**Background**

A builder of assembly and packing machines needs an enclosed, belt-driven linear module: one straight, level axis whose carriage moves small tools and products between stations. It orders 200 a year on a framework contract and fits them behind its own guards.

**Goals**

- Usable stroke 700 mm; payload 5 kg, its centre up to 60 mm above the mounting face.
- 5 m/s with up to 2 kg, and 2 m/s with 5 kg, each started and stopped within the stroke. One trip out and back every 6 s.
- 130 mm of travel per motor turn, as existing motion programs assume.
- Home and both overtravel positions signalled at 24 V. A broken sensor wire must stop the axis.
- Dry dust kept out of guide and belt; no washing.
- The dust seal can be reset with the module bolted down and the belt's tension undisturbed.

**Constraints**

- At most 1,100 mm long and 270 mm wide with motor; mounting face at most 95 mm above the frame; at most 10 kg.
- Motor from the buyer's servo range: 400 W, 220 V, 1.27 N m rated, 3.82 N m peak, 3,000 rpm, standard or high-inertia rotor. It is 60 mm square and 118.5 mm long, with a 50 mm pilot, four screws on a 70 mm circle and a 14 x 30 mm shaft. It stands on the left, seen from the undriven end.
- Tools bolt on with six M5 screws, in two rows 53 mm apart at 46 mm pitch. The frame has two rows of M5 screws, 30 mm apart.
- Protective earthing to IEC 60204-1.
- Price aim: €1,100 with motor.
- The maker is a general machinery firm with turning, milling, grinding, sheet metal, welding and assembly. Its suppliers cast, forge, mould, extrude, stamp, print, plate and anodise, and stock the usual drive and guide parts.

## Design

**1. What the two moves ask of the motor**

At 130 mm a turn, 3.82 N m gives 3.82 x 2π / 0.13 = 184 N at the carriage, and 1.27 N m gives 61 N. I allow 1.0 kg for carriage, belt and pulleys, and 0.16 kg for the rotor as seen at the belt.

- 2 kg: 184 / 3.2 = 57.5 m/s². Reaching 5 m/s and stopping takes 25 / 57.5 = 0.43 m.
- 5 kg: 184 / 6.2 = 30 m/s². At 2 m/s that takes 0.13 m. At 5 m/s it would take 0.84 m, more than the stroke, so top speed and full load stay separate ratings.
- Duty: four ramps of 0.09 s at 184 N in 6 s average 184 x √(0.35 / 6) = 44 N, below 61 N before friction.

With 5 kg the load's inertia is about 38 times the rotor's, even with the high-inertia rotor of 0.67 kg cm². I order that rotor; the standard one would make the ratio worse.

**2. One pulley, no reducer**

26 teeth of 5 mm pitch give the 130 mm directly. 5 m/s is then 2,308 rpm, inside the motor's 3,000. A 2:1 reducer would need a pulley of twice the pitch diameter, 83 mm, which doesn't fit under a mounting face at 95 mm.

The belt is 20 mm wide, polyurethane with steel cords, set to 220 N a strand. That exceeds 184 N, so the slack strand never goes loose. Each pulley's axis sees at most 2 x 220 + 184 = 624 N.

**3. The motor stands out sideways**

A jaw coupling (7.5 N m against 3.82) joins the motor to a 12 mm drive shaft in two 6001 bearings. Overall width is 243.5 mm. Folding the motor alongside the body would save width, but it adds a second belt, two pulleys and a cover. The 270 mm limit doesn't ask for that, and the price aim of €1,100 speaks against it. Both sides of the drive block have the same screw pattern, so a right-hand version needs no new block.

**4. A short slide, so that the ends stay short**

The carriage rides on one size 15 rail with two blocks, 41 mm between centres. Accelerating 5 kg, its centre 93 mm above the belt's line, tips the carriage with 5 x 30 x 0.093 = 14 N m, or about 340 N up and down at the blocks.

The blocks are the short type, 40 mm long. With the buffers fully squeezed they stop 7 mm from the drive pulley's rim; blocks 10 mm longer would hit it. The saddle sits 5 mm toward the idler from the table's middle, which gives the buffers their stroke at both ends.

**5. Sealing a slot that something moves through**

Bellows that fold 6:1 need 140 mm at each end for this stroke. That adds about 175 mm and breaks the length limit. I use a stainless strip, 40 x 0.15 mm, lying on two magnet strips. Inside the carriage an acetal guide lifts it 11 mm over the saddle's neck, and a sleeve in each cap lays it down again. Bends of 40 mm radius stress it to 200,000 x 0.15 / 80 = 375 MPa, one way at the feet and the other at the crown, on every pass. The coil's fatigue limit has to be checked against that before release.

The strip has no holes. A bar at each end clamps it, with screws beside it, so its length is set on the module.

**6. Tension that survives work on the seal**

The idler turns in a fork that slides 3 mm each way. Two M5 draw screws set tension and tracking, and an M4 screw between them locks the fork. They bear in the strip seat, not in the end plate. The end plate is only a hood: two screws in its side free it, and it lifts 5 mm and draws off.

**7. Ends of travel**

The near limit trips at -19.5 mm and the far one at 713 mm; buffers are met at -25 and 718 mm. The sensors conduct while lit, so a blocked beam and a broken lead look the same to the drive.

Each end has two polyurethane buffers, 9 x 14 mm and 22 mm proud. Over 8 mm I estimate 14 J a pair; 5 kg at 2 m/s brings 6.2 x 4 / 2 = 12.4 J, and a motor that still pushes adds 184 x 0.008 = 1.5 J. That leaves almost no margin on an estimate, so the end stops are to be tested, and need larger buffers if these bottom out. Their 3.6 kN peak also tips the payload, with 3,600 x 5 / 6.2 x 0.111 / 0.041 = 7,900 N at each block; guide and rail screws have yet to be checked for it.

**8. Making the pieces at 200 a year**

- Body, end blocks, table, table cover and sensor rail: 6063 extrusions. The grooves, the belt's return chamber and the screw ports come from the die, so milling is left for faces, seats, cut-outs and holes. Body and end blocks are two profiles with the same flanks.
- Saddle, fork, strip seats, end plates, coupling housing and bearing cover: milled 6061. None repays a casting tool at this volume.
- Drive shaft and idler axle: turned C45, with bearing seats ground. Spacers: turned 6061.
- Strip guide and caps: milled acetal. Sleeves: turned acetal on stainless pins. They run dry against the strip.
- Belt clamps, strip clamps, sensor nuts and flag: laser-cut steel, zinc-plated. Housing lid: laser-cut aluminium. Holes close to an edge are drilled in a jig.
- Rail nut strip: sawn steel bar, tapped. Buffers: cut from polyurethane strip.
- Bought: motor, coupling, pulleys, belt, bearings, rail and blocks, strip, magnets, sensors, leads and screws.

**9. Leads**

No wire moves with the carriage. Each sensor has its own lead, which runs along the sensor rail's channel, out of its open end and through a clip on the coupling housing to an M8 plug. The body has an M4 earth screw. Drive and 24 V supply stay in the cabinet.

**10. Assembly**

1. Screw the rail to its nut strip in the body; run on the blocks with the saddle.
2. Build the drive end and bolt it on.
3. Hold the idler's fork in the open, lead the belt round both pulleys, then slide the idler block over the fork.
4. Clamp the belt, fit the strip seats and set the tension while the slot is still open.
5. Fit magnets, table, strip guide, strip, table cover and caps; clamp the strip and hook on the end plates.
6. Fit coupling and motor, tighten the hubs through the housing's window and close the lid.
7. Fit sensor rail, sensors, leads, flag and earth lead.

For service, the blocks are greased through a plugged 12 mm port in the wall opposite the motor.

**11. Check against the brief**

- Stroke: met, 700 mm usable and 743 mm between buffers.
- Speeds with 2 and 5 kg: met on force, 0.43 m and 0.13 m. Tuning at a 38:1 inertia ratio is to be tested and will be soft; if it swings, 5 kg needs gentler ramps, for which the stroke has room. Wear of strip guide and sleeves at 5 m/s is to be tested.
- Duty: 44 N of 61 N; strip and seal friction to be tested.
- Payload height: 340 N from tipping plus 31 N of the payload's weight at the more loaded block; guide life to be tested.
- Travel per turn: met, 130 mm.
- Length: met, 996 of 1,100 mm. Width: met, 243.5 of 270 mm.
- Mounting face: met, 85 of 95 mm. The motor's leads leave upward and stand at least 95 mm high, so a load that overhangs the motor must clear them.
- Mass: met, 8.5 of 10 kg, estimated.
- Motor, tool and frame interfaces: met, with a 50 mm pilot, four screws on 70 mm and a 14 mm hub; six M5 at 46 x 53 mm; two M5 nut slots 30 mm apart.
- Signals: met, 24 V sensors at -19.5, 2.5 (home) and 713 mm. Broken wire: open until the buyer confirms that his drive brakes on a lost limit signal, whichever way the carriage moves, and for home a setting that the manual prescribes, since a broken lead there only reads as "at home". The controller stops the axis when home stays blocked over more than 20 mm of travel. The flag is only 14 mm wide, so a sound sensor clears 6 mm before that.
- Earthing: earth point provided; continuity to be tested.
- Dust: to be tested. It isn't watertight.
- Seal reset with belt tension kept: met, as the draw screws stay untouched.
- Price: not costed, which has to be done before release. The extruded profiles, catalogue pulleys, missing reducer and motor coupled straight to the drive shaft serve it.

Weak spots: there is no holding brake, so the axis is for level use only. Only about 5 mm lies between limit sensor and buffer, so the controller's own limits must brake first; the buyer is to be asked whether they do. An unbraked run at 5 m/s with 2 kg carries 3.2 x 25 / 2 = 40 J, far beyond the buffers. That stays open until he confirms his guards, since a carriage that breaks its end stop can throw its tool: the manual requires that the builder's guards hold a 5 kg tool thrown at 6.5 m/s, the carriage's speed at the motor's 3,000 rpm. That is 5 x 6.5² / 2 = 106 J.

design.py (build123d, millimetres) builds the pieces and their assembly, and ends with product, the parts list, where each made piece names the folder of its shop programs. Its other words: bodies: what moves as one, the first standing still; joins: how the copies of a body hold; joints: a tree, each at 0 in the pose drawn; flexible: thin and springy; stops: copies that meet at the end of a range; couples: gears, screws, belts and cables; cables: drawn only; order: each copy with the way it comes from, and how far; show: about six seconds of the product at work; stands: false if it is held, hung or bolted down; mounted: what a wall, door or bench holds; bends: pressed aside as the other moves; in_place: wound, tied or threaded where it sits; carries: the load of its use; yearly: how many are made in a year; spec: the ratings, loads, sizes and flows of such a product; drives: what moves each axis; tools: tool points with their payload. Part 1 of 2:

FILE: design.py
"""Enclosed timing-belt linear module: size 60, 130 mm lead, 700 mm stroke, 400 W servo on the left, three slot sensors."""

import math
from dataclasses import dataclass

from build123d import *


# ---------------------------------------------------------------- Body and ends
STROKE = 700
WIDTH, HEIGHT = 65, 64
BODY_L, BLOCK_L = STROKE + 100, 86
PLATE_T, PLATE_H, EDGE = 12, 70, 1
HALF = WIDTH / 2
BODY_X = PLATE_T + BLOCK_L
LENGTH = BODY_L + 2 * BODY_X
LEAD_IN = 0.3
SLOT_W = 34
NUT_SLOT_Z, NUT_SLOT_LIP = 49.5, 1.6  # side slots for ISO 4032 M3 nuts
GROOVE_Z, GROOVE_TOP, GROOVE_DEPTH = 13.5, 18.5, 5  # side grooves for hook clamps
BASE_SLOT_Y = 15  # two slots for DIN 562 M5 square nuts
ENTRY_X, ENTRY_L, ENTRY_W, ENTRY_R, ENTRY_DEPTH = 20, 12, 9, 2.5, 3  # the nuts go in flat through a window near each end of each slot
ENTRIES = [(x, y) for x in (ENTRY_X, BODY_L - ENTRY_X) for y in (-BASE_SLOT_Y, BASE_SLOT_Y)]
PORT_Y, PORT_Z, PORT_D = 26, (6.5, 58), 4.2  # screw ports
DOWEL_Y, DOWEL_Z = 24, 21.5
ROOM_W, ROOM_H, ROOM_Z, ROOF_SLOT_L = 38, 51, 6, 44  # the room in an end block
SEAT_T, SEAT_W, SEAT_Z, SEAT_R = 9, 59, 10, 3.5  # the strip seat on each block's outer face
SPIGOT_L, SPIGOT_H, SPIGOT_PLAY = 3, 11, 0.2  # on the strip seat, under the block's roof
POCKET_DEPTH, POCKET_PLAY, POCKET_Z, POCKET_TOP = SEAT_T + 0.5, 0.3, 3, HEIGHT + 0.1  # each end plate is a hood over its strip seat
LIP_T, UNDERCUT_D, UNDERCUT_TOP, PLATE_LIFT = 1.3, 14, PLATE_H - 1.7, 5  # the room for the strip clamp, behind the hood's lip
UNDERCUT_Y, UNDERCUT_Z = (SEAT_W - UNDERCUT_D) / 2, UNDERCUT_TOP - UNDERCUT_D / 2
# Each end has two buffers of 95 Shore A. Squeezed by 36% to 15 MPa they take 14 J and 3.6 kN; the full load has 12 J at 2 m/s
BUFFER_W, BUFFER_H, BUFFER_R, BUFFER_OUT, BUFFER_IN, BUFFER_STROKE = 9, 14, 2.7, 22, 8, 8
BUFFER_Y, BUFFER_Z, BUFFER_GRIP = 24.5, 34, 0.3
EARTH_X, EARTH_Z, LUG_T, LUG_L, LUG_D = 12, 22, 0.8, 14, 4.2  # earth point behind the coupling housing
GREASE_X, GREASE_Z, GREASE_D = 120, 38, 12  # grease port in the far wall, for a nozzle of up to 10

# ---------------------------------------------------------------- Belt drive: HTD 5M, ISO 13050
AXIS_X, AXIS_Z, CENTRES = 42.5, 31, 900
IDLER_X = AXIS_X + CENTRES
TEETH, PITCH = 26, 5
LEAD = TEETH * PITCH
TIP_R = round(LEAD / math.tau - 0.57, 2)
BELT_W, BELT_BACK, TOOTH_H, TOOTH_R = 20, 1.5, 2.1, 1.5
GROOVE_H, GROOVE_R = 2.2, 1.7
PULLEY_W, FLANGE_D, FLANGE_T, FLANGE_FLARE = 24, 44, 1.2, 0.4
BEAD_IN, BEAD_OUT, BEAD_H = 16, 18, 0.6  # the lip that is rolled over each flange
DRIVE_BEARING, IDLER_BEARING = (12, 28, 8), (10, 26, 8)  # 6001 and 6000, sealed on both sides: bore, outside, width
SEAT_D, SHOULDER_Y, SHAFT_END, SHAFT_TAIL = 14, 20, 54, 29
KEY_W, KEY_L, KEY_DEPTH, KEYWAY_TO = 5, 20, 3, 9.3  # DIN 6885 A 5 x 5 x 20
CIRCLIP_D, CIRCLIP_GROOVE, IDLER_LIP_D = 27.2, 1.3, 22.5  # DIN 472 26 x 1.2
FORK_GAP, FORK_H, FORK_NOSE, FORK_BRIDGE, FORK_BACK = 27, 37, 12, 26, 37
FORK_W = ROOM_W - 0.4
DRAW_Y = 9  # two draw screws set tracking and 220 N a strand within 3 mm each way; a set screw between them locks the seat
KEY_TOP = SEAT_D / 2 - KEY_DEPTH + KEY_W
PULLEY_SPACER = (SEAT_D + 0.1, 17, SHOULDER_Y - PULLEY_W / 2 - 0.05)  # bore, outside, length
AXLE_D, AXLE_SEAT_D, AXLE_HEAD_D, AXLE_HEAD_T, AXLE_SUNK, AXLE_CHAMFER = IDLER_BEARING[0], 13, 16, 1.5, 0.3, 0.5
AXLE_END = FORK_W / 2 - AXLE_SUNK
IDLER_SPACER = (AXLE_D + 0.04, AXLE_SEAT_D, AXLE_END - IDLER_BEARING[2])

# ---------------------------------------------------------------- Motor mount: 60 mm servo flange, 50 pilot, PCD 70, 14 x 30 shaft
MOTOR_W, MOTOR_L, MOTOR_FLANGE, ENCODER_L = 60, 118.5, 7.5, 23
CORE_D, CORE_L, CORE_Z = 35, 58, 19  # the high-inertia rotor
STATOR_L, MOTOR_TOP = MOTOR_L - ENCODER_L, MOTOR_W / 2
ENCODER_SCREWS = [Rot(0, 0, 90 * k) * Pos(16, 26.5, ENCODER_L - 1.5) for k in range(4)]
PRY_NOTCHES = [Rot(0, 0, 90 * k) * Pos(-19, MOTOR_TOP) for k in range(4)]
LEAD_D, LEAD_BORE, LEAD_L, LEAD_TILT = 7.5, 6, 26, 23
HOOD_Z, POWER_Z, POWER_Y, POWER_TIP, POWER_R = 62, 53, MOTOR_TOP + 4.5, MOTOR_TOP + 34, 8.5
ENCODER_OUTLET = Pos(0, MOTOR_TOP + 7.5, 104) * Rot(-90 - LEAD_TILT, 0, 0)
PILOT_D, PILOT_L, MOTOR_PCD, MOTOR_SHAFT_D, MOTOR_SHAFT_L = 50, 3, 70, 14, 30
HOUSING_L, HOUSING_R = 56, 5
HOUSING_FLOOR, HOUSING_BORE, PILOT_SEAT, SHAFT_WAY = 8, 49.4, 4, 22
NOSE_D, NOSE_L = DRIVE_BEARING[1] - 0.04, HALF - SHOULDER_Y - DRIVE_BEARING[2] - 0.2  # spigots that stop the outer rings, with play for the extruded width
LID_W, LID_T, LID_R, LID_SCREW = 47, 2.66, 3.3, 18.5
WINDOW_W, WINDOW_L, WINDOW_DEPTH = 28, 33, 11
COVER_W, COVER_T, COVER_R = 56, 4, 10  # bearing cover opposite the motor
COUPLING_D, COUPLING_L, HUB_L, COUPLING_Y = 30, 35, 11, 43

# ---------------------------------------------------------------- Guide: size 15 low rail with two short slim blocks
RAIL_W, RAIL_H, RAIL_L, RAIL_X, RAIL_Z = 15, 12.5, 840, 71, 23
RAIL_PITCH, RAIL_SCREWS, RAIL_FIRST = 60, 14, 37
RAIL_SEAT_W, SEAT_STOCK, SEAT_EDGE = RAIL_W + 0.06, 0.3, 2.5
GUIDE_W, GUIDE_H, GUIDE_L, GUIDE_STEEL, GUIDE_HOLES, GUIDE_X = 34, 24, 40.1, 23.1, 26, 20.5
NIPPLE_Z, NIPPLE_THREAD, NIPPLE_OUT, NIPPLE_DIP = GUIDE_H - 5.5, 4, 5.5, 6  # the elbows stand a nozzle's radius off the blocks and dip toward the port
NUT_STRIP_W, NUT_STRIP_T, NUT_STRIP_L, NUT_STRIP_Z = 10, 5, BODY_L - 2, 21

# ---------------------------------------------------------------- Carriage
HOME_X, NEAR_STOP, FAR_STOP = 140, -25, STROKE + 18  # the buffers are met 5 or more beyond the limit sensors
SLIDE_X = PITCH  # saddle and guide blocks lie this far toward the idler, which leaves the buffers their stroke at both ends
TABLE_L, TABLE_W, TABLE_Z, TABLE_TOP, CHANNEL_W = 128, 64, 65, 85, 43
FLOOR_Z, FLOOR_L = 69, 56
TOOL_PITCH, TOOL_ROWS = 46, 53
SIDE_GROOVE_Z = 75
PANEL_W, PANEL_T, PANEL_Z = 45.8, 1.8, 81.7
PANEL_L = TABLE_L - 0.4
CAP_L, CAP_R, CAP_TOP = 20, 6, TABLE_TOP - 0.2
CAP_TONGUE, CAP_TONGUE_W, CAP_ROOF, CAP_WALL = 16, CHANNEL_W - 0.5, 74.5, 3
CAP_TONGUE_Y = (CHANNEL_W - CAP_TONGUE_W) / 2  # the tongue lies on the leg that it is screwed to
TONGUE_TOP = PANEL_Z - 0.1
SADDLE_L, SADDLE_W, SADDLE_BEVEL, NECK_L, NECK_W = 111, 36, 2.5, 32, 29
SKIRT_W, FOOT_W, SOLE_Z, FOOT_Z = 49, 57, BUFFER_Z - BUFFER_H / 2, 42.5
SADDLE_Z, JAW_Z = RAIL_Z + GUIDE_H, AXIS_Z + TIP_R
LEDGE_Z, BELT_WAY, BELT_WAY_R = JAW_Z + BELT_BACK - 0.25, BELT_W + 0.6, 2.5
FOOT_FROM = BODY_X + BUFFER_OUT - (HOME_X + SLIDE_X + NEAR_STOP)
FOOT_TO = BODY_X + BODY_L - BUFFER_OUT - (HOME_X + SLIDE_X + FAR_STOP)
SKIRT_L = FOOT_TO - FOOT_FROM + 2 * (BUFFER_OUT - BUFFER_STROKE)
SKIRT_STEP = 1.5  # the skirts stand this far beyond the saddle's plate, whose round inside corners then clear the end blocks over the buffers' whole stroke
CLAMP_X, CLAMP_L, CLAMP_W, CLAMP_T, CLAMP_ROWS, JAW_TEETH, JAW_GROOVE = 40, 30, SLOT_W - 0.6, 3.04, 28, 6, 3.175
BELT_END = CLAMP_X - JAW_TEETH * PITCH / 2
JAW_X = [side * CLAMP_X + (k - (JAW_TEETH - 1) / 2) * PITCH for side in (-1, 1) for k in range(JAW_TEETH)]

# ---------------------------------------------------------------- Cover strip
STRIP_W, STRIP_T, STRIP_Z = 40, 0.15, HEIGHT - 0.3
STRIP_EDGE_W, STRIP_EDGE_T = 4.5, 0.1
MAGNET_W, MAGNET_T = 3, 1.5
RAMP_ANGLE, RAMP_FOOT, RAMP_TOP, RAMP_R = 10, 77, 74.7, 40  # the strip's way over the neck, 375 MPa in the bends
RAMP_SLOPE = math.tan(math.radians(RAMP_ANGLE))
RAMP_HEAD = RAMP_FOOT - (RAMP_TOP - STRIP_Z) / RAMP_SLOPE
GUIDE_WEAR = 1.2  # the strip guide's screws are sunk this far
SLEEVE_D, SLEEVE_X, SLEEVE_GAP = 9, 74, 0.6  # the sleeves ride on the wave's foot, and the magnets close the last gap
PIN_D, PIN_L, PIN_TIP, PIN_KNURL = 4, 56, 25, 8
SLEEVE_Z = STRIP_Z + STRIP_T + SLEEVE_GAP + SLEEVE_D / 2
SLEEVE_L, SLEEVE_BORE = CHANNEL_W - 0.5, PIN_D + 0.2
STRIP_CLAMP_L, STRIP_CLAMP_W, STRIP_CLAMP_T, STRIP_SCREW_Y = 54, 7.5, 1.9, 23.5  # the screws pass beside the strip
STRIP_CLAMP_X = STRIP_CLAMP_W / 2 - SEAT_T

# ---------------------------------------------------------------- Sensors
TRACK_X, TRACK_W, TRACK_H, TRACK_Z, TRACK_WALL = 86, 19, 17, 36.5, 1.8
TRACK_L = LENGTH - PLATE_T - TRACK_X
RIB_Z, RIB_T, RIB_GAP = 50, 2, 10.6
TRACK_SCREW_X = (25, TRACK_L / 2, TRACK_L - 25)
TRACK_Y = -HALF - TRACK_W / 2
SENSORS = ((113.5, 180), (135.5, 0), (860, 0))  # beam and heading: near limit, home, far limit
SENSOR_W, SENSOR_H, SENSOR_GAP, SENSOR_TAB, SENSOR_SCREW_X, SENSOR_HOLES, SENSOR_BACK = 13.6, 15.5, 5, 3, -7.3, 7, 12
NUT_PLATE_L, NUT_PLATE_W, NUT_PLATE_T = 7, 15, 3.04
PLUG_L, WIRE_D, WIRE_LANE, WIRE_R = 6, 2.8, 3.2, 9  # each sensor has a lead of its own
CLIP_Y, CLIP_Z, CLIP_ARM, CLIP_BORE, CLIP_T, CLIP_W = 18, 44, 9, 6.2, 1, 8  # the leads' clip, behind the coupling housing
LEAD_PLUG_D, LEAD_PLUG_L, LEAD_PLUG_X, LEAD_PLUG_Y, LEAD_PLUG_PITCH = 10, 32, 80, -135, 12
FLAG_W, FLAG_T, FLAG_R, FLAG_TOP, FLAG_STEP, FLAG_TIP, FLAG_HOLES = 14, 1.21, 1.2, 78.5, 69, 58, 9
FLAG_REACH = -TRACK_Y - TABLE_W / 2

THREAD_PITCH = {3: 0.5, 4: 0.7, 5: 0.8}
DRILL_POINT = 140


@dataclass
class Holes:
    """Like holes: their mouths, the way they go in, and their sizes."""

    at: list
    way: tuple
    d: float
    depth: float
    through: bool = False
    thread: float = 0  # length of thread; d is then its size
    reamed: float = 0  # length reamed to d
    counterbore: tuple = ()  # diameter, depth
    countersink: float = 0

    @property
    def drill(self):
        return round(self.d - THREAD_PITCH[self.d] if self.thread else self.d - 0.2 if self.reamed else self.d, 1)


def both(a, b):
    """The four corners at +-a, +-b."""
    return [(-a, -b), (a, -b), (a, b), (-a, b)]


X, Y, Z, NX, NY, NZ = (1, 0, 0), (0, 1, 0), (0, 0, 1), (-1, 0, 0), (0, -1, 0), (0, 0, -1)
SIDES = (-1, 1)
PORTS = [(s * PORT_Y, z) for z in PORT_Z for s in SIDES]
MOUNT = both(18, 8.5)  # the same on both sides of the drive block, so that the motor can change sides
MOTOR_BOLTS = both(*[MOTOR_PCD / 2 * math.sqrt(0.5)] * 2)
RAIL_HOLE_X = [RAIL_FIRST + k * RAIL_PITCH for k in range(RAIL_SCREWS)]
NECK_BOLTS, NECK_PINS = both(10.5, 7.5), [(0, s * 10) for s in SIDES]
SEAT_BOLTS = [(s * 23.5, AXIS_Z) for s in SIDES]
HOOD_BOLTS = [(-SEAT_T / 2, z) for z in (17, 48)]
CAP_BOLTS = [(x, (CAP_ROOF + TONGUE_TOP) / 2) for x in (-11.5, -4.5)]
CLAMP_BOLTS = both(PITCH, CLAMP_ROWS / 2)  # a key reaches them past the table's floor

# Holes that the covers and the underside hide
BODY_ENDS = ((0, X), (BODY_L, NX))
BODY_PORTS = [Holes([(x, y, z) for y, z in PORTS], way, 5, 16, thread=13) for x, way in BODY_ENDS]
BODY_DOWELS = [Holes([(x, s * DOWEL_Y, DOWEL_Z) for s in SIDES], way, 3.98, 6.5, reamed=6.5) for x, way in BODY_ENDS]
BODY_EARTH = Holes([(EARTH_X, -HALF, EARTH_Z)], Y, 4, 11, thread=9.6)
BODY_GREASE = Holes([(GREASE_X, HALF, GREASE_Z)], NY, GREASE_D, 6, through=True)
BLOCK_BOLTS = Holes([(0, y, z) for y, z in PORTS], X, 5.5, BLOCK_L, through=True, counterbore=(9, 26))
BLOCK_DOWELS = Holes([(BLOCK_L, s * DOWEL_Y, DOWEL_Z) for s in SIDES], NX, 4.03, 8.5, reamed=7)
BLOCK_SEAT = Holes([(0, y, z) for y, z in SEAT_BOLTS], X, 4, 11.5, thread=9)
BLOCK_MOUNTS = [Holes([(AXIS_X - PLATE_T + x, s * HALF, AXIS_Z + z) for x, z in MOUNT], (0, -s, 0), 5, HALF - ROOM_W / 2, through=True, thread=HALF - ROOM_W / 2) for s in SIDES]
BLOCK_RELIEFS = [Holes([(AXIS_X - PLATE_T + k * 7, s * HALF, GROOVE_TOP) for k in SIDES], (0, -s, 0), 0, 0, counterbore=(4, GROOVE_DEPTH + 0.3)) for s in SIDES]
SEAT_SCREWS = Holes([(-SEAT_T, y, z) for y, z in SEAT_BOLTS], X, 4.5, SEAT_T, through=True, countersink=9)
SEAT_LOCK = Holes([(-SEAT_T, 0, AXIS_Z)], X, 4, SEAT_T, through=True, thread=SEAT_T)
SEAT_DRAW = Holes([(-SEAT_T, s * DRAW_Y, AXIS_Z) for s in SIDES], X, 5.5, SEAT_T, through=True, counterbore=(9.5, 5.2))
SEAT_CLAMP = Holes([(STRIP_CLAMP_X, s * STRIP_SCREW_Y, STRIP_Z) for s in SIDES], NZ, 3, 9, thread=7)
SEAT_HOOD = [Holes([(x, s * SEAT_W / 2, z) for x, z in HOOD_BOLTS], (0, -s, 0), 3, 8.5, thread=6.5) for s in SIDES]
PLATE_SCREWS = {s: Holes([(x, s * HALF, z) for x, z in HOOD_BOLTS], (0, -s, 0), 3.4, HALF - SEAT_W / 2, through=True, countersink=6.7) for s in SIDES}
PLATE_KEYS = Holes([(-PLATE_T, k * DRAW_Y, AXIS_Z) for k in (-1, 0, 1)], X, 6, PLATE_T - POCKET_DEPTH, through=True)
FORK_AXLE = Holes([(0, FORK_W / 2, AXIS_Z)], NY, AXLE_SEAT_D - 0.03, FORK_W, through=True, reamed=FORK_W, counterbore=(AXLE_HEAD_D + 0.5, AXLE_HEAD_T + AXLE_SUNK))
FORK_MOUTHS = [(0, y, AXIS_Z) for y in (AXLE_END - AXLE_HEAD_T, -FORK_W / 2)]
FORK_DRAW = Holes([(FORK_BACK, s * DRAW_Y, AXIS_Z) for s in SIDES], NX, 5, FORK_BACK - FORK_BRIDGE + 1, through=True, thread=FORK_BACK - FORK_BRIDGE + 1)
PULLEY_SCREW = Holes([(TIP_R, 0, 0)], NX, 4, TIP_R - KEYWAY_TO, through=True, thread=TIP_R - KEYWAY_TO)
HOUSING_MOUNT = Holes([(x, y, 0) for x, y in MOUNT], Z, 5.5, HOUSING_FLOOR, through=True)
HOUSING_MOTOR = Holes([(x, y, HOUSING_L) for x, y in MOTOR_BOLTS], NZ, 4, 13, thread=10.5)
HOUSING_LID = Holes([(s * LID_SCREW, MOTOR_W / 2 - LID_T, HOUSING_L / 2 - s * LID_SCREW) for s in SIDES], NY, 3, 7.8, thread=6.3)
HOUSING_CLIP = Holes([(MOTOR_W / 2, CLIP_Y, CLIP_Z)], NX, 3, 9, thread=7.3)
COVER_SCREWS = Holes([(x, y, COVER_T) for x, y in MOUNT], NZ, 5.5, COVER_T, through=True, countersink=11.2)
RAIL_HOLES = Holes([(x, 0, RAIL_H) for x in RAIL_HOLE_X], NZ, 4.5, RAIL_H, through=True, counterbore=(7.5, 5.3))
NUT_STRIP_HOLES = Holes([(RAIL_X + x - LENGTH / 2, 0, 0) for x in RAIL_HOLE_X], NZ, 4, NUT_STRIP_T, through=True, thread=NUT_STRIP_T)
SADDLE_GUIDES = Holes([(x, y, LEDGE_Z) for x, y in both(GUIDE_X, GUIDE_HOLES / 2)], NZ, 4.3, LEDGE_Z - SADDLE_Z, through=True)
SADDLE_CLAMPS = Holes([(s * CLAMP_X + x, y, LEDGE_Z) for s in SIDES for x, y in CLAMP_BOLTS], NZ, 3, LEDGE_Z - SADDLE_Z, through=True, thread=LEDGE_Z - SADDLE_Z)
SADDLE_TABLE = Holes([(x, y, TABLE_Z) for x, y in NECK_BOLTS], NZ, 5, 12.5, thread=10)
SADDLE_DOWELS = Holes([(x, y, TABLE_Z) for x, y in NECK_PINS], NZ, 3.98, 9.5, reamed=8.3)
CLAMP_HOLES = Holes([(x, y, CLAMP_T) for x, y in CLAMP_BOLTS], NZ, 3.2, CLAMP_T, through=True)
TABLE_SCREWS = Holes([(SLIDE_X + x, y, FLOOR_Z) for x, y in NECK_BOLTS], NZ, 5.5, FLOOR_Z - TABLE_Z, through=True, countersink=11.2)
TABLE_DOWELS = Holes([(SLIDE_X + x, y, FLOOR_Z) for x, y in NECK_PINS], NZ, 4.03, FLOOR_Z - TABLE_Z, through=True, reamed=FLOOR_Z - TABLE_Z)
GUIDE_SCREWS = Holes([(0, s * 14.5, RAMP_TOP) for s in SIDES], NZ, 3.4, RAMP_TOP - FLOOR_Z, through=True, countersink=6.7 + 2 * GUIDE_WEAR)
TABLE_GUIDE = Holes([(x, y, FLOOR_Z) for x, y, _ in GUIDE_SCREWS.at], NZ, 3, FLOOR_Z - TABLE_Z, through=True, thread=FLOOR_Z - TABLE_Z)
LEG_W = (TABLE_W - CHANNEL_W) / 2
TABLE_CAPS = Holes([(s * (TABLE_L / 2 + x), TABLE_W / 2, z) for s in SIDES for x, z in CAP_BOLTS], NY, 3.4, LEG_W, through=True, counterbore=(6, 3.5))
CAP_SCREWS = {s: Holes([(x, s * CHANNEL_W / 2, z) for x, z in CAP_BOLTS], (0, -s, 0), 3, 12, thread=10) for s in SIDES}
CAP_PIN = {s: Holes([(SLEEVE_X - TABLE_L / 2, s * TABLE_W / 2, SLEEVE_Z)], (0, -s, 0), PIN_D - 0.1, TABLE_W / 2 + PIN_TIP) for s in SIDES}
NUT_PLATE_HOLES = Holes([(0, s * SENSOR_HOLES / 2, NUT_PLATE_T) for s in SIDES], NZ, 3, NUT_PLATE_T, through=True, thread=NUT_PLATE_T)
STRIP_CLAMP_HOLES = Holes([(0, s * STRIP_SCREW_Y, STRIP_CLAMP_T) for s in SIDES], NZ, 3.4, STRIP_CLAMP_T, through=True)

# Holes on the outside
TABLE_TOOL = Holes([(k * TOOL_PITCH, s * TOOL_ROWS / 2, TABLE_TOP) for s in SIDES for k in (-1, 0, 1)], NZ, 5, 12.5, thread=10)
TABLE_FLAG = Holes([(s * FLAG_HOLES / 2, -TABLE_W / 2, SIDE_GROOVE_Z) for s in SIDES], Y, 3, LEG_W, through=True, thread=LEG_W)
FLAG_SCREWS = Holes([(s * FLAG_HOLES / 2, 0, SIDE_GROOVE_Z) for s in SIDES], NY, 3.2, FLAG_T, through=True)
LID_HOLES = Holes([(s * LID_SCREW, s * LID_SCREW, LID_T) for s in SIDES], NZ, 3.4, LID_T, through=True, countersink=6.7)
LID_NOTCH = Holes([(0, MOTOR_W / 2, (HOUSING_L - LID_W) / 2)], NY, 0, 0, counterbore=(5, LID_T))
TRACK_SCREWS = Holes([(x, -TRACK_W / 2, NUT_SLOT_Z) for x in TRACK_SCREW_X], Y, 3.4, TRACK_W, through=True, counterbore=(6.5, TRACK_W - TRACK_WALL), countersink=5.5)


def drill(*groups):
    """Cuts holes in the piece being built."""
    for h in groups:
        sunk = h.counterbore[1] if h.counterbore else 0
        with Locations(*[Plane(at, z_dir=h.way).location for at in h.at]):
            if h.counterbore:
                rod(*h.counterbore, mode=Mode.SUBTRACT)
            if h.d:
                rod(h.drill, h.depth, mode=Mode.SUBTRACT)
            if h.thread or h.reamed:
                rod(h.d, h.thread or h.reamed, mode=Mode.SUBTRACT)
            if h.countersink:
                with Locations((0, 0, sunk)):
                    Cone(h.countersink / 2, h.d / 2, (h.countersink - h.d) / 2, align=STANDING, mode=Mode.SUBTRACT)
            if h.d and not h.through:
                with Locations((0, 0, h.depth)):
                    Cone(h.drill / 2, 0, h.drill / 2 / math.tan(math.radians(DRILL_POINT / 2)), align=STANDING, mode=Mode.SUBTRACT)


STANDING = (Align.CENTER, Align.CENTER, Align.MIN)


def rod(d, length, z=0, mode=Mode.ADD):
    """A cylinder that stands on height z."""
    with Locations((0, 0, z)):
        Cylinder(d / 2, length, align=STANDING, mode=mode)


def outline(points, radius=0, mirrored=False):
    """A sketch through corner points; mirrored: they are its right half."""
    points = [*points, *[(-u, v) for u, v in reversed(points)]] if mirrored else points
    with BuildSketch() as sketch:
        with BuildLine():
            Polyline(*points, close=True)
        make_face()
        if radius:
            fillet(sketch.vertices(), radius)
    return sketch.sketch


def pad(plane, width, height, radius, amount, at=(0, 0), mode=Mode.ADD):
    """Extrudes a rectangle with round corners from a plane."""
    with BuildSketch(plane) as sketch:
        with Locations(at):
            RectangleRounded(width, height, radius)
    extrude(sketch.sketch, amount, dir=plane.z_dir, mode=mode)


def turned(points, mode=Mode.ADD):
    """Revolves a profile of (radius, z) points."""
    revolve(Plane.XZ * outline(points), Axis.Z, mode=mode)


# ================================================================ Body and ends
# The flank that body and end blocks share: hook-clamp groove, nut slot, trim groove and magnet seat.
FLANK = [
    (HALF - 1, 0), (HALF, 1),
    (HALF, GROOVE_Z), (30, GROOVE_Z), (29.5, GROOVE_Z - 1), (HALF - GROOVE_DEPTH, GROOVE_Z - 1), (HALF - GROOVE_DEPTH, GROOVE_TOP), (HALF, GROOVE_TOP),
    (HALF, NUT_SLOT_Z - 1.7), (HALF - NUT_SLOT_LIP, NUT_SLOT_Z - 1.7), (HALF - NUT_SLOT_LIP, NUT_SLOT_Z - 2.9), (27.3, NUT_SLOT_Z - 2.9),
    (27.3, NUT_SLOT_Z + 2.9), (HALF - NUT_SLOT_LIP, NUT_SLOT_Z + 2.9), (HALF - NUT_SLOT_LIP, NUT_SLOT_Z + 1.7), (HALF, NUT_SLOT_Z + 1.7),
    (HALF, HEIGHT - 1.5), (HALF - 1, HEIGHT), (30.4, HEIGHT), (29.8, HEIGHT - 0.7), (29.2, HEIGHT),
    (STRIP_W / 2 + 0.2, HEIGHT), (STRIP_W / 2 + 0.2, STRIP_Z - MAGNET_T),
]
DIE_R = 0.4


def body_section():
    """As extruded: an open chamber for the guide, and under its web a closed one for the belt's return"""
    base_slot = [(BASE_SLOT_Y + y, z) for y, z in ((-2.75, 0), (-2.75, 2), (-4.25, 2), (-4.25, 5.8), (4.25, 5.8), (4.25, 2), (2.75, 2), (2.75, 0))]
    chamber = [(SLOT_W / 2, STRIP_Z - MAGNET_T), (SLOT_W / 2, 59), (21.7, 59), (21.7, 56.5), (25.4, 52.8), (25.4, 44.8), (29.5, 43), (29.5, 27), (28, 25.5), (21, 25.5), (18, 22.5), (10, 22.5)]
    edge_y, seat_z, nut_y = RAIL_W / 2 - SEAT_STOCK, RAIL_Z + SEAT_STOCK, NUT_STRIP_W / 2 + 0.25
    seat = [(10, RAIL_Z + SEAT_EDGE), (edge_y, RAIL_Z + SEAT_EDGE), (edge_y, seat_z), (2.4, seat_z), (2.4, NUT_STRIP_Z), (nut_y, NUT_STRIP_Z), (nut_y, NUT_STRIP_Z - NUT_STRIP_T - 0.3)]
    side_void = [(15, 7.8), (21.5, 7.8), (25.5, 11.8), (25.5, 17.5), (20, 17.5), (18.5, 19), (15, 19)]
    with BuildSketch() as section:
        add(outline(base_slot + FLANK + chamber + seat, DIE_R, mirrored=True))
        add(outline([(8.75, 3), (8.75, 7.8), (13, 7.8), (13, 19), (7.25, 19), (7.25, 13.8)], 1, mirrored=True), mode=Mode.SUBTRACT)
        for side in SIDES:
            add(outline([(side * y, z) for y, z in side_void], 1), mode=Mode.SUBTRACT)
        for y, z in PORTS:
            inward = math.degrees(math.atan2(math.copysign(1, AXIS_Z - z), -math.copysign(1, y)))
            with Locations(Location((y, z), inward)):
                Circle(PORT_D / 2, mode=Mode.SUBTRACT)
                Rectangle(5, 2.2, align=(Align.MIN, Align.CENTER), mode=Mode.SUBTRACT)
    return section.sketch


def make_body():
    with BuildPart() as body:
        extrude(Plane.YZ * body_section(), BODY_L, dir=X)
        with Locations((BODY_L / 2, 0, RAIL_Z)):
            Box(BODY_L, RAIL_SEAT_W, SEAT_EDGE, align=STANDING, mode=Mode.SUBTRACT)
        for at in ENTRIES:
            pad(Plane.XY, ENTRY_L, ENTRY_W, ENTRY_R, ENTRY_DEPTH, at=at, mode=Mode.SUBTRACT)
        drill(*BODY_PORTS, *BODY_DOWELS, BODY_EARTH, BODY_GREASE)
    return body.part


def block_section():
    roof_y = SLOT_W / 2 - DIE_R - 0.1
    with BuildSketch() as section:
        add(outline(FLANK + [(roof_y, STRIP_Z - MAGNET_T), (roof_y, STRIP_Z)], DIE_R, mirrored=True))
        with Locations((0, ROOM_Z + ROOM_H / 2)):
            RectangleRounded(ROOM_W, ROOM_H, DIE_R, mode=Mode.SUBTRACT)
    return section.sketch


def end_block():
    """What both end blocks have, from the outer face at x = 0."""
    with BuildPart() as block:
        extrude(Plane.YZ * block_section(), BLOCK_L, dir=X)
        # The body's slot runs on into the roof, over the belt clamps
        pad(Plane.XY.offset(ROOM_Z + ROOM_H), 2 * ROOF_SLOT_L, SLOT_W, 5, HEIGHT, at=(BLOCK_L, 0), mode=Mode.SUBTRACT)
        for s in SIDES:
            pad(Plane.YZ.offset(BLOCK_L), BUFFER_W - BUFFER_GRIP, BUFFER_H - BUFFER_GRIP, BUFFER_R - BUFFER_GRIP / 2, -BUFFER_IN, at=(s * BUFFER_Y, BUFFER_Z), mode=Mode.SUBTRACT)
        drill(BLOCK_BOLTS, BLOCK_DOWELS, BLOCK_SEAT)
    return block.part


def make_drive_block():
    seat_r = DRIVE_BEARING[1] / 2
    with BuildPart() as block:
        add(end_block())
        # Both H7 seats for the 6001 bearings are one bore
        with Locations(*[Plane((AXIS_X - PLATE_T, s * HALF, AXIS_Z), z_dir=(0, -s, 0)).location for s in SIDES]):
            rod(2 * seat_r, HALF, mode=Mode.SUBTRACT)
            Cone(seat_r + LEAD_IN, seat_r, LEAD_IN, align=STANDING, mode=Mode.SUBTRACT)
        drill(*BLOCK_MOUNTS, *BLOCK_RELIEFS)
    return block.part


def make_idler_block():
    return end_block()


def make_strip_seat():
    """Lies on a block's outer face at x = 0, and is the same at both ends. The strip is clamped on its top; at the idler it bears the draw screws."""
    with BuildPart() as seat:
        pad(Plane.YZ, SEAT_W, STRIP_Z - SEAT_Z, SEAT_R, -SEAT_T, at=(0, (STRIP_Z + SEAT_Z) / 2))
        pad(Plane.YZ, ROOM_W - 2 * SPIGOT_PLAY, SPIGOT_H, 2, SPIGOT_L, at=(0, ROOM_Z + ROOM_H - SPIGOT_PLAY - SPIGOT_H / 2))
        chamfer(seat.faces().sort_by(Axis.X)[-1].edges(), 2 * LEAD_IN)
        drill(SEAT_SCREWS, SEAT_DRAW, SEAT_LOCK, SEAT_CLAMP, *SEAT_HOOD)
    return seat.part


def end_plate(side):
    """The inner face is x = 0. It is hooked down over the strip clamp, and screwed to the strip seat from the side away from the motor."""
    with BuildPart() as plate:
        with Locations((-PLATE_T / 2, 0, 0)):
            Box(PLATE_T, WIDTH, PLATE_H, align=STANDING)
        fillet(plate.edges().filter_by(Axis.X), 1.5 * EDGE)
        chamfer(plate.faces().sort_by(Axis.X)[0].edges(), EDGE)
        pad(Plane.YZ, SEAT_W + POCKET_PLAY, POCKET_TOP - POCKET_Z, SEAT_R, -POCKET_DEPTH, at=(-side * POCKET_PLAY / 2, (POCKET_TOP + POCKET_Z) / 2), mode=Mode.SUBTRACT)
        with BuildSketch(Plane.YZ.offset(-LIP_T)) as undercut:
            with Locations((0, UNDERCUT_Z)):
                SlotCenterToCenter(2 * UNDERCUT_Y, UNDERCUT_D)
        extrude(undercut.sketch, POCKET_DEPTH - LIP_T, dir=NX, mode=Mode.SUBTRACT)
        drill(PLATE_SCREWS[side])
    return plate.part


def make_drive_end_plate():
    return end_plate(1)


def make_idler_end_plate():
    """Keys reach the draw screws and the lock screw through it."""
    with BuildPart() as plate:
        add(end_plate(-1))
        drill(PLATE_KEYS)
    return plate.part


def make_buffer():
    with BuildPart() as buffer:
        pad(Plane.YZ, BUFFER_W, BUFFER_H, BUFFER_R, BUFFER_IN + BUFFER_OUT)
    return buffer.part


def make_rail_nut_strip():
    with BuildPart() as strip:
        Box(NUT_STRIP_L, NUT_STRIP_W, NUT_STRIP_T, align=(Align.CENTER, Align.CENTER, Align.MAX))
        drill(NUT_STRIP_HOLES)
    return strip.part


# ================================================================ Motor mount
def bearing_nose():
    """The spigot that enters the bearing's seat and stops its outer ring."""
    turned([(0, 0), (0, -NOSE_L), (NOSE_D / 2 - LEAD_IN, -NOSE_L), (NOSE_D / 2, LEAD_IN - NOSE_L), (NOSE_D / 2, 0)])


def make_coupling_housing():
    """Along z from the drive block to the motor; y is up."""
    top = Plane((0, MOTOR_W / 2, HOUSING_L / 2), x_dir=X, z_dir=NY)
    with BuildPart() as housing:
        pad(Plane.XY, MOTOR_W, MOTOR_W, HOUSING_R, HOUSING_L)
        bearing_nose()
        turned([(0, -NOSE_L), (SHAFT_WAY / 2, -NOSE_L), (SHAFT_WAY / 2, HOUSING_FLOOR), (HOUSING_BORE / 2, HOUSING_FLOOR), (HOUSING_BORE / 2, HOUSING_L - PILOT_SEAT),
                (PILOT_D / 2, HOUSING_L - PILOT_SEAT), (PILOT_D / 2, HOUSING_L - LEAD_IN), (PILOT_D / 2 + LEAD_IN, HOUSING_L), (0, HOUSING_L)], Mode.SUBTRACT)
        pad(top, LID_W + 0.5, LID_W + 0.5, LID_R + 0.25, LID_T, mode=Mode.SUBTRACT)
        pad(top, WINDOW_W, WINDOW_L, 3.5, WINDOW_DEPTH, mode=Mode.SUBTRACT)
        drill(HOUSING_MOUNT, HOUSING_MOTOR, HOUSING_LID, LID_NOTCH, HOUSING_CLIP)
    return housing.part


def make_housing_lid():
    with BuildPart() as lid:
        pad(Plane.XY, LID_W, LID_W, LID_R, LID_T)
        drill(LID_HOLES)
    return lid.part


def make_bearing_cover():
    with BuildPart() as cover:
        pad(Plane.XY, COVER_W, COVER_W, COVER_R, COVER_T)
        bearing_nose()
        rod(SHAFT_WAY, NOSE_L + COVER_T, -NOSE_L, Mode.SUBTRACT)
        drill(COVER_SCREWS)
    return cover.part


# ================================================================ Shaft and tensioner
def shaft_profile(stock=0):
    """From the tail to the coupling's end; stock is left on the journals for grinding to k5."""
    journal, seat, end = DRIVE_BEARING[0] / 2 + 0.003 + stock, SEAT_D / 2 - 0.01 + stock, 0.5 + stock
    return [(journal - end, -SHAFT_TAIL), (journal, end - SHAFT_TAIL), (journal, -SHOULDER_Y), (seat - LEAD_IN - stock, -SHOULDER_Y), (seat, LEAD_IN + stock - SHOULDER_Y),
            (seat, SHOULDER_Y - LEAD_IN - stock), (seat - LEAD_IN - stock, SHOULDER_Y), (journal, SHOULDER_Y), (journal, SHAFT_END - end), (journal - end, SHAFT_END)]


def make_drive_shaft():
    with BuildPart() as shaft:
        turned([(0, -SHAFT_TAIL), *shaft_profile(), (0, SHAFT_END)])
        with BuildSketch(Plane.YZ.offset(SEAT_D / 2 - KEY_DEPTH)):
            SlotOverall(KEY_L, KEY_W, rotation=90)
        extrude(amount=KEY_DEPTH, mode=Mode.SUBTRACT)
    return shaft.part


def ring(bore, outside, length):
    with BuildPart() as part:
        with BuildSketch():
            Circle(outside / 2)
            Circle(bore / 2, mode=Mode.SUBTRACT)
        extrude(amount=length)
    return part.part


def make_pulley_spacer():
    return ring(*PULLEY_SPACER)


def make_idler_spacer():
    """Pressed into the fork from outside, over the axle's tip, until it bears on the bearing's inner ring."""
    with BuildPart() as spacer:
        add(ring(*IDLER_SPACER))
        chamfer(spacer.faces().sort_by(Axis.Z)[0].edges(), LEAD_IN)
    return spacer.part


def axle_profile(stock=0):
    """From the tip to the head; stock is left on journal and seat for grinding."""
    journal, seat, shoulder, neck = AXLE_D / 2 + stock, AXLE_SEAT_D / 2 + stock, -IDLER_BEARING[2], AXLE_HEAD_T - AXLE_END
    tip, lead = AXLE_CHAMFER + stock, LEAD_IN + stock
    return [(journal - tip, AXLE_END), (journal, AXLE_END - tip), (journal, shoulder), (seat - lead, shoulder), (seat, shoulder - lead), (seat, neck), (AXLE_HEAD_D / 2, neck), (AXLE_HEAD_D / 2, -AXLE_END)]


def make_idler_axle():
    """Its tip finds the bearings, its seat is pressed into the fork's far cheek, and its head stops it there."""
    with BuildPart() as axle:
        turned([(0, AXLE_END), *axle_profile(), (0, -AXLE_END)])
    return axle.part


def make_tension_seat():
    """A fork about the idler's axis, which slides on the idler block's floor."""
    y, r = FORK_W / 2, FORK_AXLE.d / 2
    with BuildPart() as seat:
        with BuildSketch(Plane.XY.offset(ROOM_Z)):
            add(outline([(-FORK_NOSE, -y), (FORK_BACK, -y), (FORK_BACK, y), (-FORK_NOSE, y)], 2))
            RectangleRounded(2 * FORK_BRIDGE, FORK_GAP, 6, mode=Mode.SUBTRACT)
        extrude(amount=FORK_H, dir=Z)
        drill(FORK_AXLE, FORK_DRAW)
        with Locations(*[Plane(mouth, z_dir=way).location for mouth, way in zip(FORK_MOUTHS, (NY, Y))]):
            Cone(r + LEAD_IN, r, LEAD_IN, align=STANDING, mode=Mode.SUBTRACT)
    return seat.part


# ================================================================ Carriage
def make_saddle():
    """Lies on the guide blocks. Its toothed jaws hold the belt, the feet under its skirts meet the buffers, and its neck rises through the slot."""
    foot_l, skirt_x, inside, end = FOOT_TO - FOOT_FROM, (FOOT_FROM + FOOT_TO) / 2, GUIDE_W / 2 + 0.1, SADDLE_L / 2
    with BuildPart() as saddle:
        with BuildSketch(Plane.XY.offset(SADDLE_Z)) as plan:
            RectangleRounded(SADDLE_L, SADDLE_W, 2)
            with Locations((skirt_x, 0)):
                RectangleRounded(SKIRT_L - 2 * SKIRT_STEP, SKIRT_W, 1)
            fillet([v for v in plan.vertices() if abs(abs(v.Y) - SADDLE_W / 2) < 0.01 and abs(v.X - skirt_x) < SKIRT_L / 2 + 0.01], 3.3)
        extrude(amount=LEDGE_Z - SADDLE_Z)
        for s in SIDES:
            for length, outside, low, high in ((SKIRT_L, SKIRT_W / 2, FOOT_Z, SADDLE_Z), (foot_l, FOOT_W / 2, SOLE_Z, FOOT_Z)):
                pad(Plane.XY.offset(low), length, outside - inside, 1, high - low, at=(skirt_x, s * (outside + inside) / 2))
            pad(Plane.XY.offset(JAW_Z), 2 * (end - BELT_END + BELT_WAY_R), BELT_WAY, BELT_WAY_R, BELT_BACK, at=(s * end, 0), mode=Mode.SUBTRACT)
            # The bevel clears the pulley's flanges at the end of the buffers' stroke
            bevel = [(s * end, SADDLE_Z), (s * end, SADDLE_Z + SADDLE_BEVEL), (s * (end - SADDLE_BEVEL), SADDLE_Z)]
            extrude(Plane.XZ * outline(bevel), SADDLE_W / 2, both=True, mode=Mode.SUBTRACT)
        pad(Plane.XY.offset(LEDGE_Z), NECK_L, NECK_W, 2, TABLE_Z - LEDGE_Z)
        with BuildPart(mode=Mode.PRIVATE) as groove:
            Box(JAW_GROOVE + 0.02, BELT_W + JAW_GROOVE, 2 * GROOVE_H, align=STANDING)
            fillet(groove.edges().filter_by_position(Axis.Z, 0, GROOVE_H), JAW_GROOVE / 2)
        with Locations(*[(x, 0, JAW_Z - GROOVE_H) for x in JAW_X]):
            add(groove.part, mode=Mode.SUBTRACT)
        drill(SADDLE_GUIDES, SADDLE_CLAMPS, SADDLE_TABLE, SADDLE_DOWELS)
    return saddle.part


def make_belt_clamp():
    with BuildPart() as clamp:
        pad(Plane.XY, CLAMP_L, CLAMP_W, 2, CLAMP_T)
        drill(CLAMP_HOLES)
    return clamp.part


def table_section():
    out, inside, slot = TABLE_W / 2, CHANNEL_W / 2, PANEL_W / 2 + 0.2
    groove = [(out, SIDE_GROOVE_Z - 1.3), (out - 1, SIDE_GROOVE_Z - 1), (out - 1, SIDE_GROOVE_Z + 1), (out, SIDE_GROOVE_Z + 1.3)]
    panel_slot = [(inside, PANEL_Z + PANEL_T + 0.3), (slot, PANEL_Z + PANEL_T + 0.3), (slot, PANEL_Z), (inside, PANEL_Z)]
    return outline([(out, TABLE_Z - SEAT_STOCK), *groove, (out, TABLE_TOP - 0.6), (out - 0.6 - SEAT_STOCK, TABLE_TOP + SEAT_STOCK), (inside, TABLE_TOP + SEAT_STOCK), *panel_slot, (inside, FLOOR_Z)], SEAT_STOCK, mirrored=True)


def make_table():
    """A channel, faced above and below; its floor is cut back at both ends for the strip to rise through."""
    with BuildPart() as table:
        extrude(Plane.YZ * table_section(), TABLE_L / 2, both=True)
        with Locations((0, 0, TABLE_Z)):
            Box(2 * TABLE_L, 2 * TABLE_W, TABLE_TOP - TABLE_Z, align=STANDING, mode=Mode.INTERSECT)
        for s in SIDES:
            pad(Plane.XY.offset(TABLE_Z), TABLE_L - FLOOR_L, CHANNEL_W - 1, 5, FLOOR_Z - TABLE_Z + 1, at=(s * TABLE_L / 2, 0), mode=Mode.SUBTRACT)
        drill(TABLE_TOOL, TABLE_SCREWS, TABLE_DOWELS, TABLE_GUIDE, TABLE_CAPS, TABLE_FLAG)
    return table.part


def panel_section():
    with BuildSketch() as section:
        RectangleRounded(PANEL_W, PANEL_T, DIE_R, align=(Align.CENTER, Align.MIN))
        with GridLocations(4, 0, 3, 1):
            add(outline([(0.5, PANEL_T - 0.5), (1, PANEL_T)], mirrored=True), mode=Mode.SUBTRACT)
    return section.sketch


def make_table_cover():
    with BuildPart() as cover:
        extrude(Plane.YZ * panel_section(), PANEL_L / 2, both=True)
    return cover.part


def carriage_cap(side):
    """From the table's end at x = 0. Its screws and the sleeve's pin go in from the side away from the motor."""
    with BuildPart() as cap:
        with Locations((CAP_L / 2, 0, TABLE_Z)):
            Box(CAP_L, TABLE_W, CAP_TOP - TABLE_Z, align=STANDING)
        fillet(cap.edges().filter_by(Axis.Y).group_by(Axis.X)[-1].sort_by(Axis.Z)[-1], CAP_R)
        chamfer([e for f in cap.faces().filter_by(Axis.Y) for e in f.edges() if e.center().X > 1 and e.center().Z > TABLE_Z + 1], EDGE)
        # The tongue that enters the table's channel, and the room for the sleeve
        with Locations((-CAP_TONGUE / 2, side * CAP_TONGUE_Y, CAP_ROOF)):
            Box(CAP_TONGUE, CAP_TONGUE_W, TONGUE_TOP - CAP_ROOF, align=STANDING)
        chamfer(cap.faces().sort_by(Axis.X)[0].edges().filter_by(Axis.Z), EDGE)
        pad(Plane.XY.offset(TABLE_Z), 2 * (CAP_L - CAP_WALL), CHANNEL_W, 3.5, CAP_ROOF - TABLE_Z, mode=Mode.SUBTRACT)
        drill(CAP_SCREWS[side], CAP_PIN[side])
    return cap.part


def make_near_carriage_cap():
    return carriage_cap(-1)


def make_far_carriage_cap():
    return carriage_cap(1)


def make_strip_guide():
    """The strip slides on its two ramps and its crown."""
    end = FLOOR_L / 2
    with BuildPart() as guide:
        with BuildSketch(Plane.XZ) as side:
            add(outline([(end, FLOOR_Z), (end, STRIP_Z + (RAMP_FOOT - end) * RAMP_SLOPE), (RAMP_HEAD, RAMP_TOP)], mirrored=True))
            noses, crown = side.vertices().group_by(Axis.Y)[1:]
            fillet(crown, RAMP_R)
            fillet(noses, 2)
        extrude(amount=STRIP_W / 2 + 0.5, both=True)
        drill(GUIDE_SCREWS)
    return guide.part


def make_pressing_sleeve():
    return ring(SLEEVE_BORE, SLEEVE_D, SLEEVE_L)


def make_sleeve_pin():
    """Its upper end is knurled, and bites into the cap."""
    return dowel(PIN_D, PIN_L)


def make_strip_clamp():
    with BuildPart() as clamp:
        pad(Plane.XY, STRIP_CLAMP_W, STRIP_CLAMP_L, 1.5, STRIP_CLAMP_T)
        drill(STRIP_CLAMP_HOLES)
    return clamp.part


# ================================================================ Sensors
def track_section():
    out, inside, top = TRACK_W / 2, TRACK_W / 2 - TRACK_WALL, TRACK_Z + TRACK_H
    rib = [(inside, RIB_Z), (RIB_GAP / 2, RIB_Z), (RIB_GAP / 2, RIB_Z - RIB_T), (inside, RIB_Z - RIB_T)]
    return outline([(out, TRACK_Z), (out, top), (inside, top), *rib, (inside, TRACK_Z + TRACK_WALL)], DIE_R, mirrored=True)


def make_sensor_rail():
    with BuildPart() as rail:
        extrude(Plane.YZ * track_section(), TRACK_L, dir=X)
        drill(TRACK_SCREWS)
    return rail.part


def make_sensor_nut():
    with BuildPart() as nut:
        pad(Plane.XY, NUT_PLATE_L, NUT_PLATE_W, 1, NUT_PLATE_T)
        drill(NUT_PLATE_HOLES)
    return nut.part


def make_sensor_flag():
    """A Z of sheet, from the table's side at y = 0 down into the sensors' gap."""
    with BuildPart() as flag:
        with BuildSketch(Plane.YZ):
            with BuildLine():
                FilletPolyline((-FLAG_T / 2, FLAG_TOP), (-FLAG_T / 2, FLAG_STEP), (-FLAG_REACH, FLAG_STEP), (-FLAG_REACH, FLAG_TIP), radius=FLAG_R + FLAG_T / 2)
            trace(line_width=FLAG_T)
        extrude(amount=FLAG_W / 2, both=True)
        drill(FLAG_SCREWS)
    return flag.part


# ================================================================ Bought units
def pulley_section():
    """26 round grooves with flared flanks; one lies on +y."""
    centre = TIP_R - GROOVE_H + GROOVE_R
    with BuildSketch() as groove:
        with BuildLine():
            root = CenterArc((centre, 0), GROOVE_R, 96, 168)
            flanks = [PolarLine(root @ end, 2, angle) for end, angle in ((0, 6), (1, -6))]
            Line(flanks[0] @ 1, flanks[1] @ 1)
        make_face()
    with BuildSketch() as section:
        Circle(TIP_R)
        with PolarLocations(0, TEETH, start_angle=90):
            add(groove.sketch, mode=Mode.SUBTRACT)
        fillet([v for v in section.vertices() if math.hypot(v.X, v.Y) > TIP_R - 0.01 and abs(v.Y) > 0.01], 0.45)
    return section.sketch


def flanged_pulley():
    """The teeth between two flared flanges."""
    face, knee, rim = PULLEY_W / 2, TIP_R + 0.3, FLANGE_D / 2
    inside = face - FLANGE_T
    flange = [(0, inside), (knee, inside), (rim, inside + FLANGE_FLARE), (rim, face + FLANGE_FLARE), (knee, face),
              (BEAD_OUT, face), (BEAD_OUT, face + BEAD_H), (BEAD_IN, face + BEAD_H), (BEAD_IN, face), (0, face)]
    with BuildPart() as pulley:
        extrude(pulley_section(), inside, both=True)
        for s in SIDES:
            turned([(r, s * z) for r, z in flange])
    return pulley.part


def make_drive_pulley():
    """A set screw on the key, sunk below the teeth, takes out the play at each reversal."""
    r, z = SEAT_D / 2, PULLEY_W / 2
    with BuildPart() as pulley:
        add(flanged_pulley())
        turned([(0, -z), (r + LEAD_IN, -z), (r, LEAD_IN - z), (r, z - LEAD_IN), (r + LEAD_IN, z), (0, z)], Mode.SUBTRACT)
        Box(KEYWAY_TO, KEY_W, PULLEY_W, align=(Align.MIN, Align.CENTER, Align.CENTER), mode=Mode.SUBTRACT)
        drill(PULLEY_SCREW)
    return pulley.part


def make_idler_pulley():
    """It comes with both 6000 bearings in its bore, between a shoulder and a circlip."""
    r, w, z = IDLER_BEARING[1] / 2, IDLER_BEARING[2], PULLEY_W / 2
    with BuildPart() as pulley:
        add(flanged_pulley())
        turned([(0, -z), (IDLER_LIP_D / 2, -z), (IDLER_LIP_D / 2, -w), (r, -w), (r, w), (CIRCLIP_D / 2, w), (CIRCLIP_D / 2, w + CIRCLIP_GROOVE), (r, w + CIRCLIP_GROOVE),
                (r, z - LEAD_IN), (r + LEAD_IN, z), (0, z)], Mode.SUBTRACT)
    return pulley.part

def make_belt():
    """From the drive pulley's axis, which is z. It is cut from the roll, and its two ends lie in the saddle's jaws."""
    run, wrap = CENTRES // PITCH, TEETH // 2
    half = [Pos(k * PITCH, TIP_R) for k in range(run)] + [Pos(CENTRES, 0) * Rot(0, 0, -k * 360 / TEETH) * Pos(0, TIP_R) for k in range(wrap)]
    places = half + [Pos(CENTRES, 0) * Rot(0, 0, 180) * place for place in half]
    tooth = [(-TOOTH_R, 0), (-TOOTH_R, TOOTH_R - TOOTH_H), (0, -TOOTH_H), (TOOTH_R, TOOTH_R - TOOTH_H), (TOOTH_R, 0)]
    teeth = [[(place * Pos(*p)).position for p in tooth] for place in places]
    edges = []
    for (a, b, c, d, e), following in zip(teeth, teeth[1:] + teeth[:1]):
        edges += [Edge.make_line(a, b), Edge.make_three_point_arc(b, c, d), Edge.make_line(d, e), Edge.make_line(e, following[0])]
    with BuildPart() as belt:
        with BuildSketch():
            with Locations((CENTRES / 2, 0)):
                SlotCenterToCenter(CENTRES, 2 * (TIP_R + BELT_BACK))
            add(Face(Wire(edges)), mode=Mode.SUBTRACT)
            with Locations((HOME_X + SLIDE_X - AXIS_X, TIP_R)):
                Rectangle(2 * BELT_END, 2 * PITCH, mode=Mode.SUBTRACT)
        extrude(amount=BELT_W)
    return belt.part


def make_cover_strip():
    """Plain band from the coil, with no fold or hole, as it lies: flat on both strip seats and lifted through the carriage."""
    near, far, edge = PLATE_T - SEAT_T, LENGTH - PLATE_T + SEAT_T, STRIP_W / 2
    hump = [(HOME_X - RAMP_FOOT, STRIP_Z), (HOME_X - RAMP_HEAD, RAMP_TOP), (HOME_X + RAMP_HEAD, RAMP_TOP), (HOME_X + RAMP_FOOT, STRIP_Z)]
    section = outline([(edge, 0), (edge, STRIP_EDGE_T), (edge - STRIP_EDGE_W, STRIP_EDGE_T), (edge - STRIP_EDGE_W, STRIP_T)], mirrored=True)
    with BuildPart() as strip:
        with BuildLine(Plane.XZ) as path:
            FilletPolyline((near, STRIP_Z), *hump, (far, STRIP_Z), radius=RAMP_R)
        sweep(Plane.YZ.shift_origin((0, 0, STRIP_Z)).offset(near) * section, path.wire())
    return strip.part


def make_magnet_strip():
    with BuildPart() as magnet:
        Box(LENGTH - 2 * PLATE_T - 4, MAGNET_W, MAGNET_T, align=STANDING)
    return magnet.part


def rail_section(play=0):
    y = RAIL_W / 2 + play
    return outline([(y, 0), (y, 4 + play), (y - 2, 6 + play), (y - 2, 7.5 - play), (y, 9.5 - play), (y, RAIL_H - 1.5), (y - 1.5, RAIL_H + play)], mirrored=True)


def make_guide_rail():
    with BuildPart() as rail:
        extrude(Plane.YZ * rail_section(), RAIL_L, dir=X)
        drill(RAIL_HOLES)
    return rail.part


def make_guide_block():
    """Steel body, ball return caps with their seals, and the grease nipple's thread toward +x; z = 0 is the rail's foot."""
    with BuildPart() as block:
        with Locations((0, 0, 4.5)):
            Box(GUIDE_STEEL, GUIDE_W, GUIDE_H - 4.5, align=STANDING)
            Box(GUIDE_L - 3, GUIDE_W - 0.6, GUIDE_H - 5, align=STANDING)
            Box(GUIDE_L, GUIDE_W - 2, GUIDE_H - 6, align=STANDING)
        with Locations(Plane((GUIDE_L / 2, 0, NIPPLE_Z), z_dir=NX).location):
            rod(4, NIPPLE_THREAD + 1.5, mode=Mode.SUBTRACT)
        extrude(Plane.YZ * rail_section(0.03), GUIDE_L, both=True, mode=Mode.SUBTRACT)
        with GridLocations(0, GUIDE_HOLES, 1, 2):
            rod(4, 6, GUIDE_H - 6, Mode.SUBTRACT)
    return block.part


def make_grease_nipple():
    """An elbow: its thread points to -z and its head to +x."""
    with BuildPart() as nipple:
        Box(6, 6, NIPPLE_OUT + 2.5, align=STANDING)
        rod(4, NIPPLE_THREAD, -NIPPLE_THREAD)
        with Locations(Plane((3, 0, NIPPLE_OUT), z_dir=X).location):
            rod(3, 2)
            rod(4, 3, 2)
    return nipple.part


def make_grease_plug():
    """Two ribs grip the port."""
    r = GREASE_D / 2
    ribs = [(r + out, z - step) for step in (1.4, 0) for out, z in ((-0.2, -1.5), (0.3, -0.6), (-0.2, -0.5))]
    with BuildPart() as plug:
        turned([(0, ribs[0][1]), *ribs, (r - 0.2, 0), (r + 1, 0), (r + 1, 0.8), (0, 0.8)])
    return plug.part


def make_earth_lug():
    """The ring lies on z = 0, and the crimp barrel points to +x."""
    with BuildPart() as lug:
        add(ring(4.3, 8, LUG_T))
        with Locations((6, 0, 0)):
            Box(6, 3, LUG_T, align=STANDING)
        with Locations(Plane((LUG_L, 0, LUG_D / 2 + 0.1), z_dir=NX).location):
            rod(LUG_D, 6)
            rod(LUG_D - 1.6, 6, mode=Mode.SUBTRACT)
    return lug.part


def make_earth_washer():
    """As pressed flat; its teeth bite through the anodising."""
    with BuildPart() as washer:
        add(ring(4.3, 8, LUG_T))
        with PolarLocations(4, 11):
            Box(2, 0.5, LUG_T, align=STANDING, mode=Mode.SUBTRACT)
    return washer.part


def motor_section(width=MOTOR_W):
    """A square whose corners are fluted for the flange screws."""
    with BuildSketch() as section:
        Rectangle(width, width)
        with GridLocations(MOTOR_W, MOTOR_W, 2, 2):
            RectangleRounded(21, 21, 5.5, mode=Mode.SUBTRACT)
        chamfer([v for v in section.vertices() if max(abs(v.X), abs(v.Y)) > width / 2 - 0.01], 1.6)
    return section.sketch


def make_motor_stator():
    """From the flange's face along z; y is up."""
    with BuildPart() as motor:
        pad(Plane.XY, MOTOR_W, MOTOR_W, HOUSING_R, MOTOR_FLANGE)
        rod(PILOT_D - 0.02, PILOT_L, -PILOT_L)
        extrude(motor_section(MOTOR_W - 1), STATOR_L)
        extrude(Plane.XY.offset(MOTOR_FLANGE + 0.5) * motor_section(), STATOR_L - MOTOR_FLANGE - 5.1)
        extrude(Plane.XY.offset(STATOR_L) * motor_section(), -3.6)
        # Hood of the power lead, with its two screws
        for rise, width, front, back in ((0, 35, HOOD_Z, 94), (5, 35, HOOD_Z, 94), (13, 30, HOOD_Z, 87)):
            with BuildSketch(Plane.XZ.offset(-MOTOR_TOP - rise)):
                with Locations((0, (front + back) / 2)):
                    Rectangle(width, back - front)
        loft(ruled=True)
        with Locations(*[Plane((s * 15, MOTOR_TOP + 5, 75), z_dir=Y).location for s in SIDES]):
            rod(6.5, 9, mode=Mode.SUBTRACT)
            rod(4, 2)
            with Locations(Pos(0, 0, 2), Pos(0, 0, 2) * Rot(0, 0, 90)):
                Box(2.6, 0.6, 2, mode=Mode.SUBTRACT)
        # Pry notches and screw holes in the flange
        with Locations(*PRY_NOTCHES):
            Box(4, 4, 3, align=STANDING, mode=Mode.SUBTRACT)
        with Locations(*MOTOR_BOLTS):
            rod(4.5, MOTOR_FLANGE, mode=Mode.SUBTRACT)
        rod(MOTOR_SHAFT_D + 0.1, STATOR_L + PILOT_L, -PILOT_L, Mode.SUBTRACT)
        rod(CORE_D + 1, CORE_L + 0.2, CORE_Z - 0.1, Mode.SUBTRACT)
    return motor.part


def make_motor_rotor():
    """Shaft, magnet core and encoder disc."""
    with BuildPart() as rotor:
        rod(MOTOR_SHAFT_D, MOTOR_SHAFT_L + STATOR_L + 8, -MOTOR_SHAFT_L)
        chamfer(rotor.edges().sort_by(Axis.Z)[0], 0.5)
        rod(CORE_D, CORE_L, CORE_Z)
        rod(34, 1, STATOR_L + 8)
    return rotor.part


def make_encoder_cover():
    with BuildPart() as cover:
        extrude(motor_section(), ENCODER_L)
        rod(46, ENCODER_L - 2, mode=Mode.SUBTRACT)
        with Locations(*ENCODER_SCREWS):
            rod(5, 1.5, mode=Mode.SUBTRACT)
        with Locations(*PRY_NOTCHES):
            Box(4, 4, 3, align=STANDING, mode=Mode.SUBTRACT)
    return cover.part
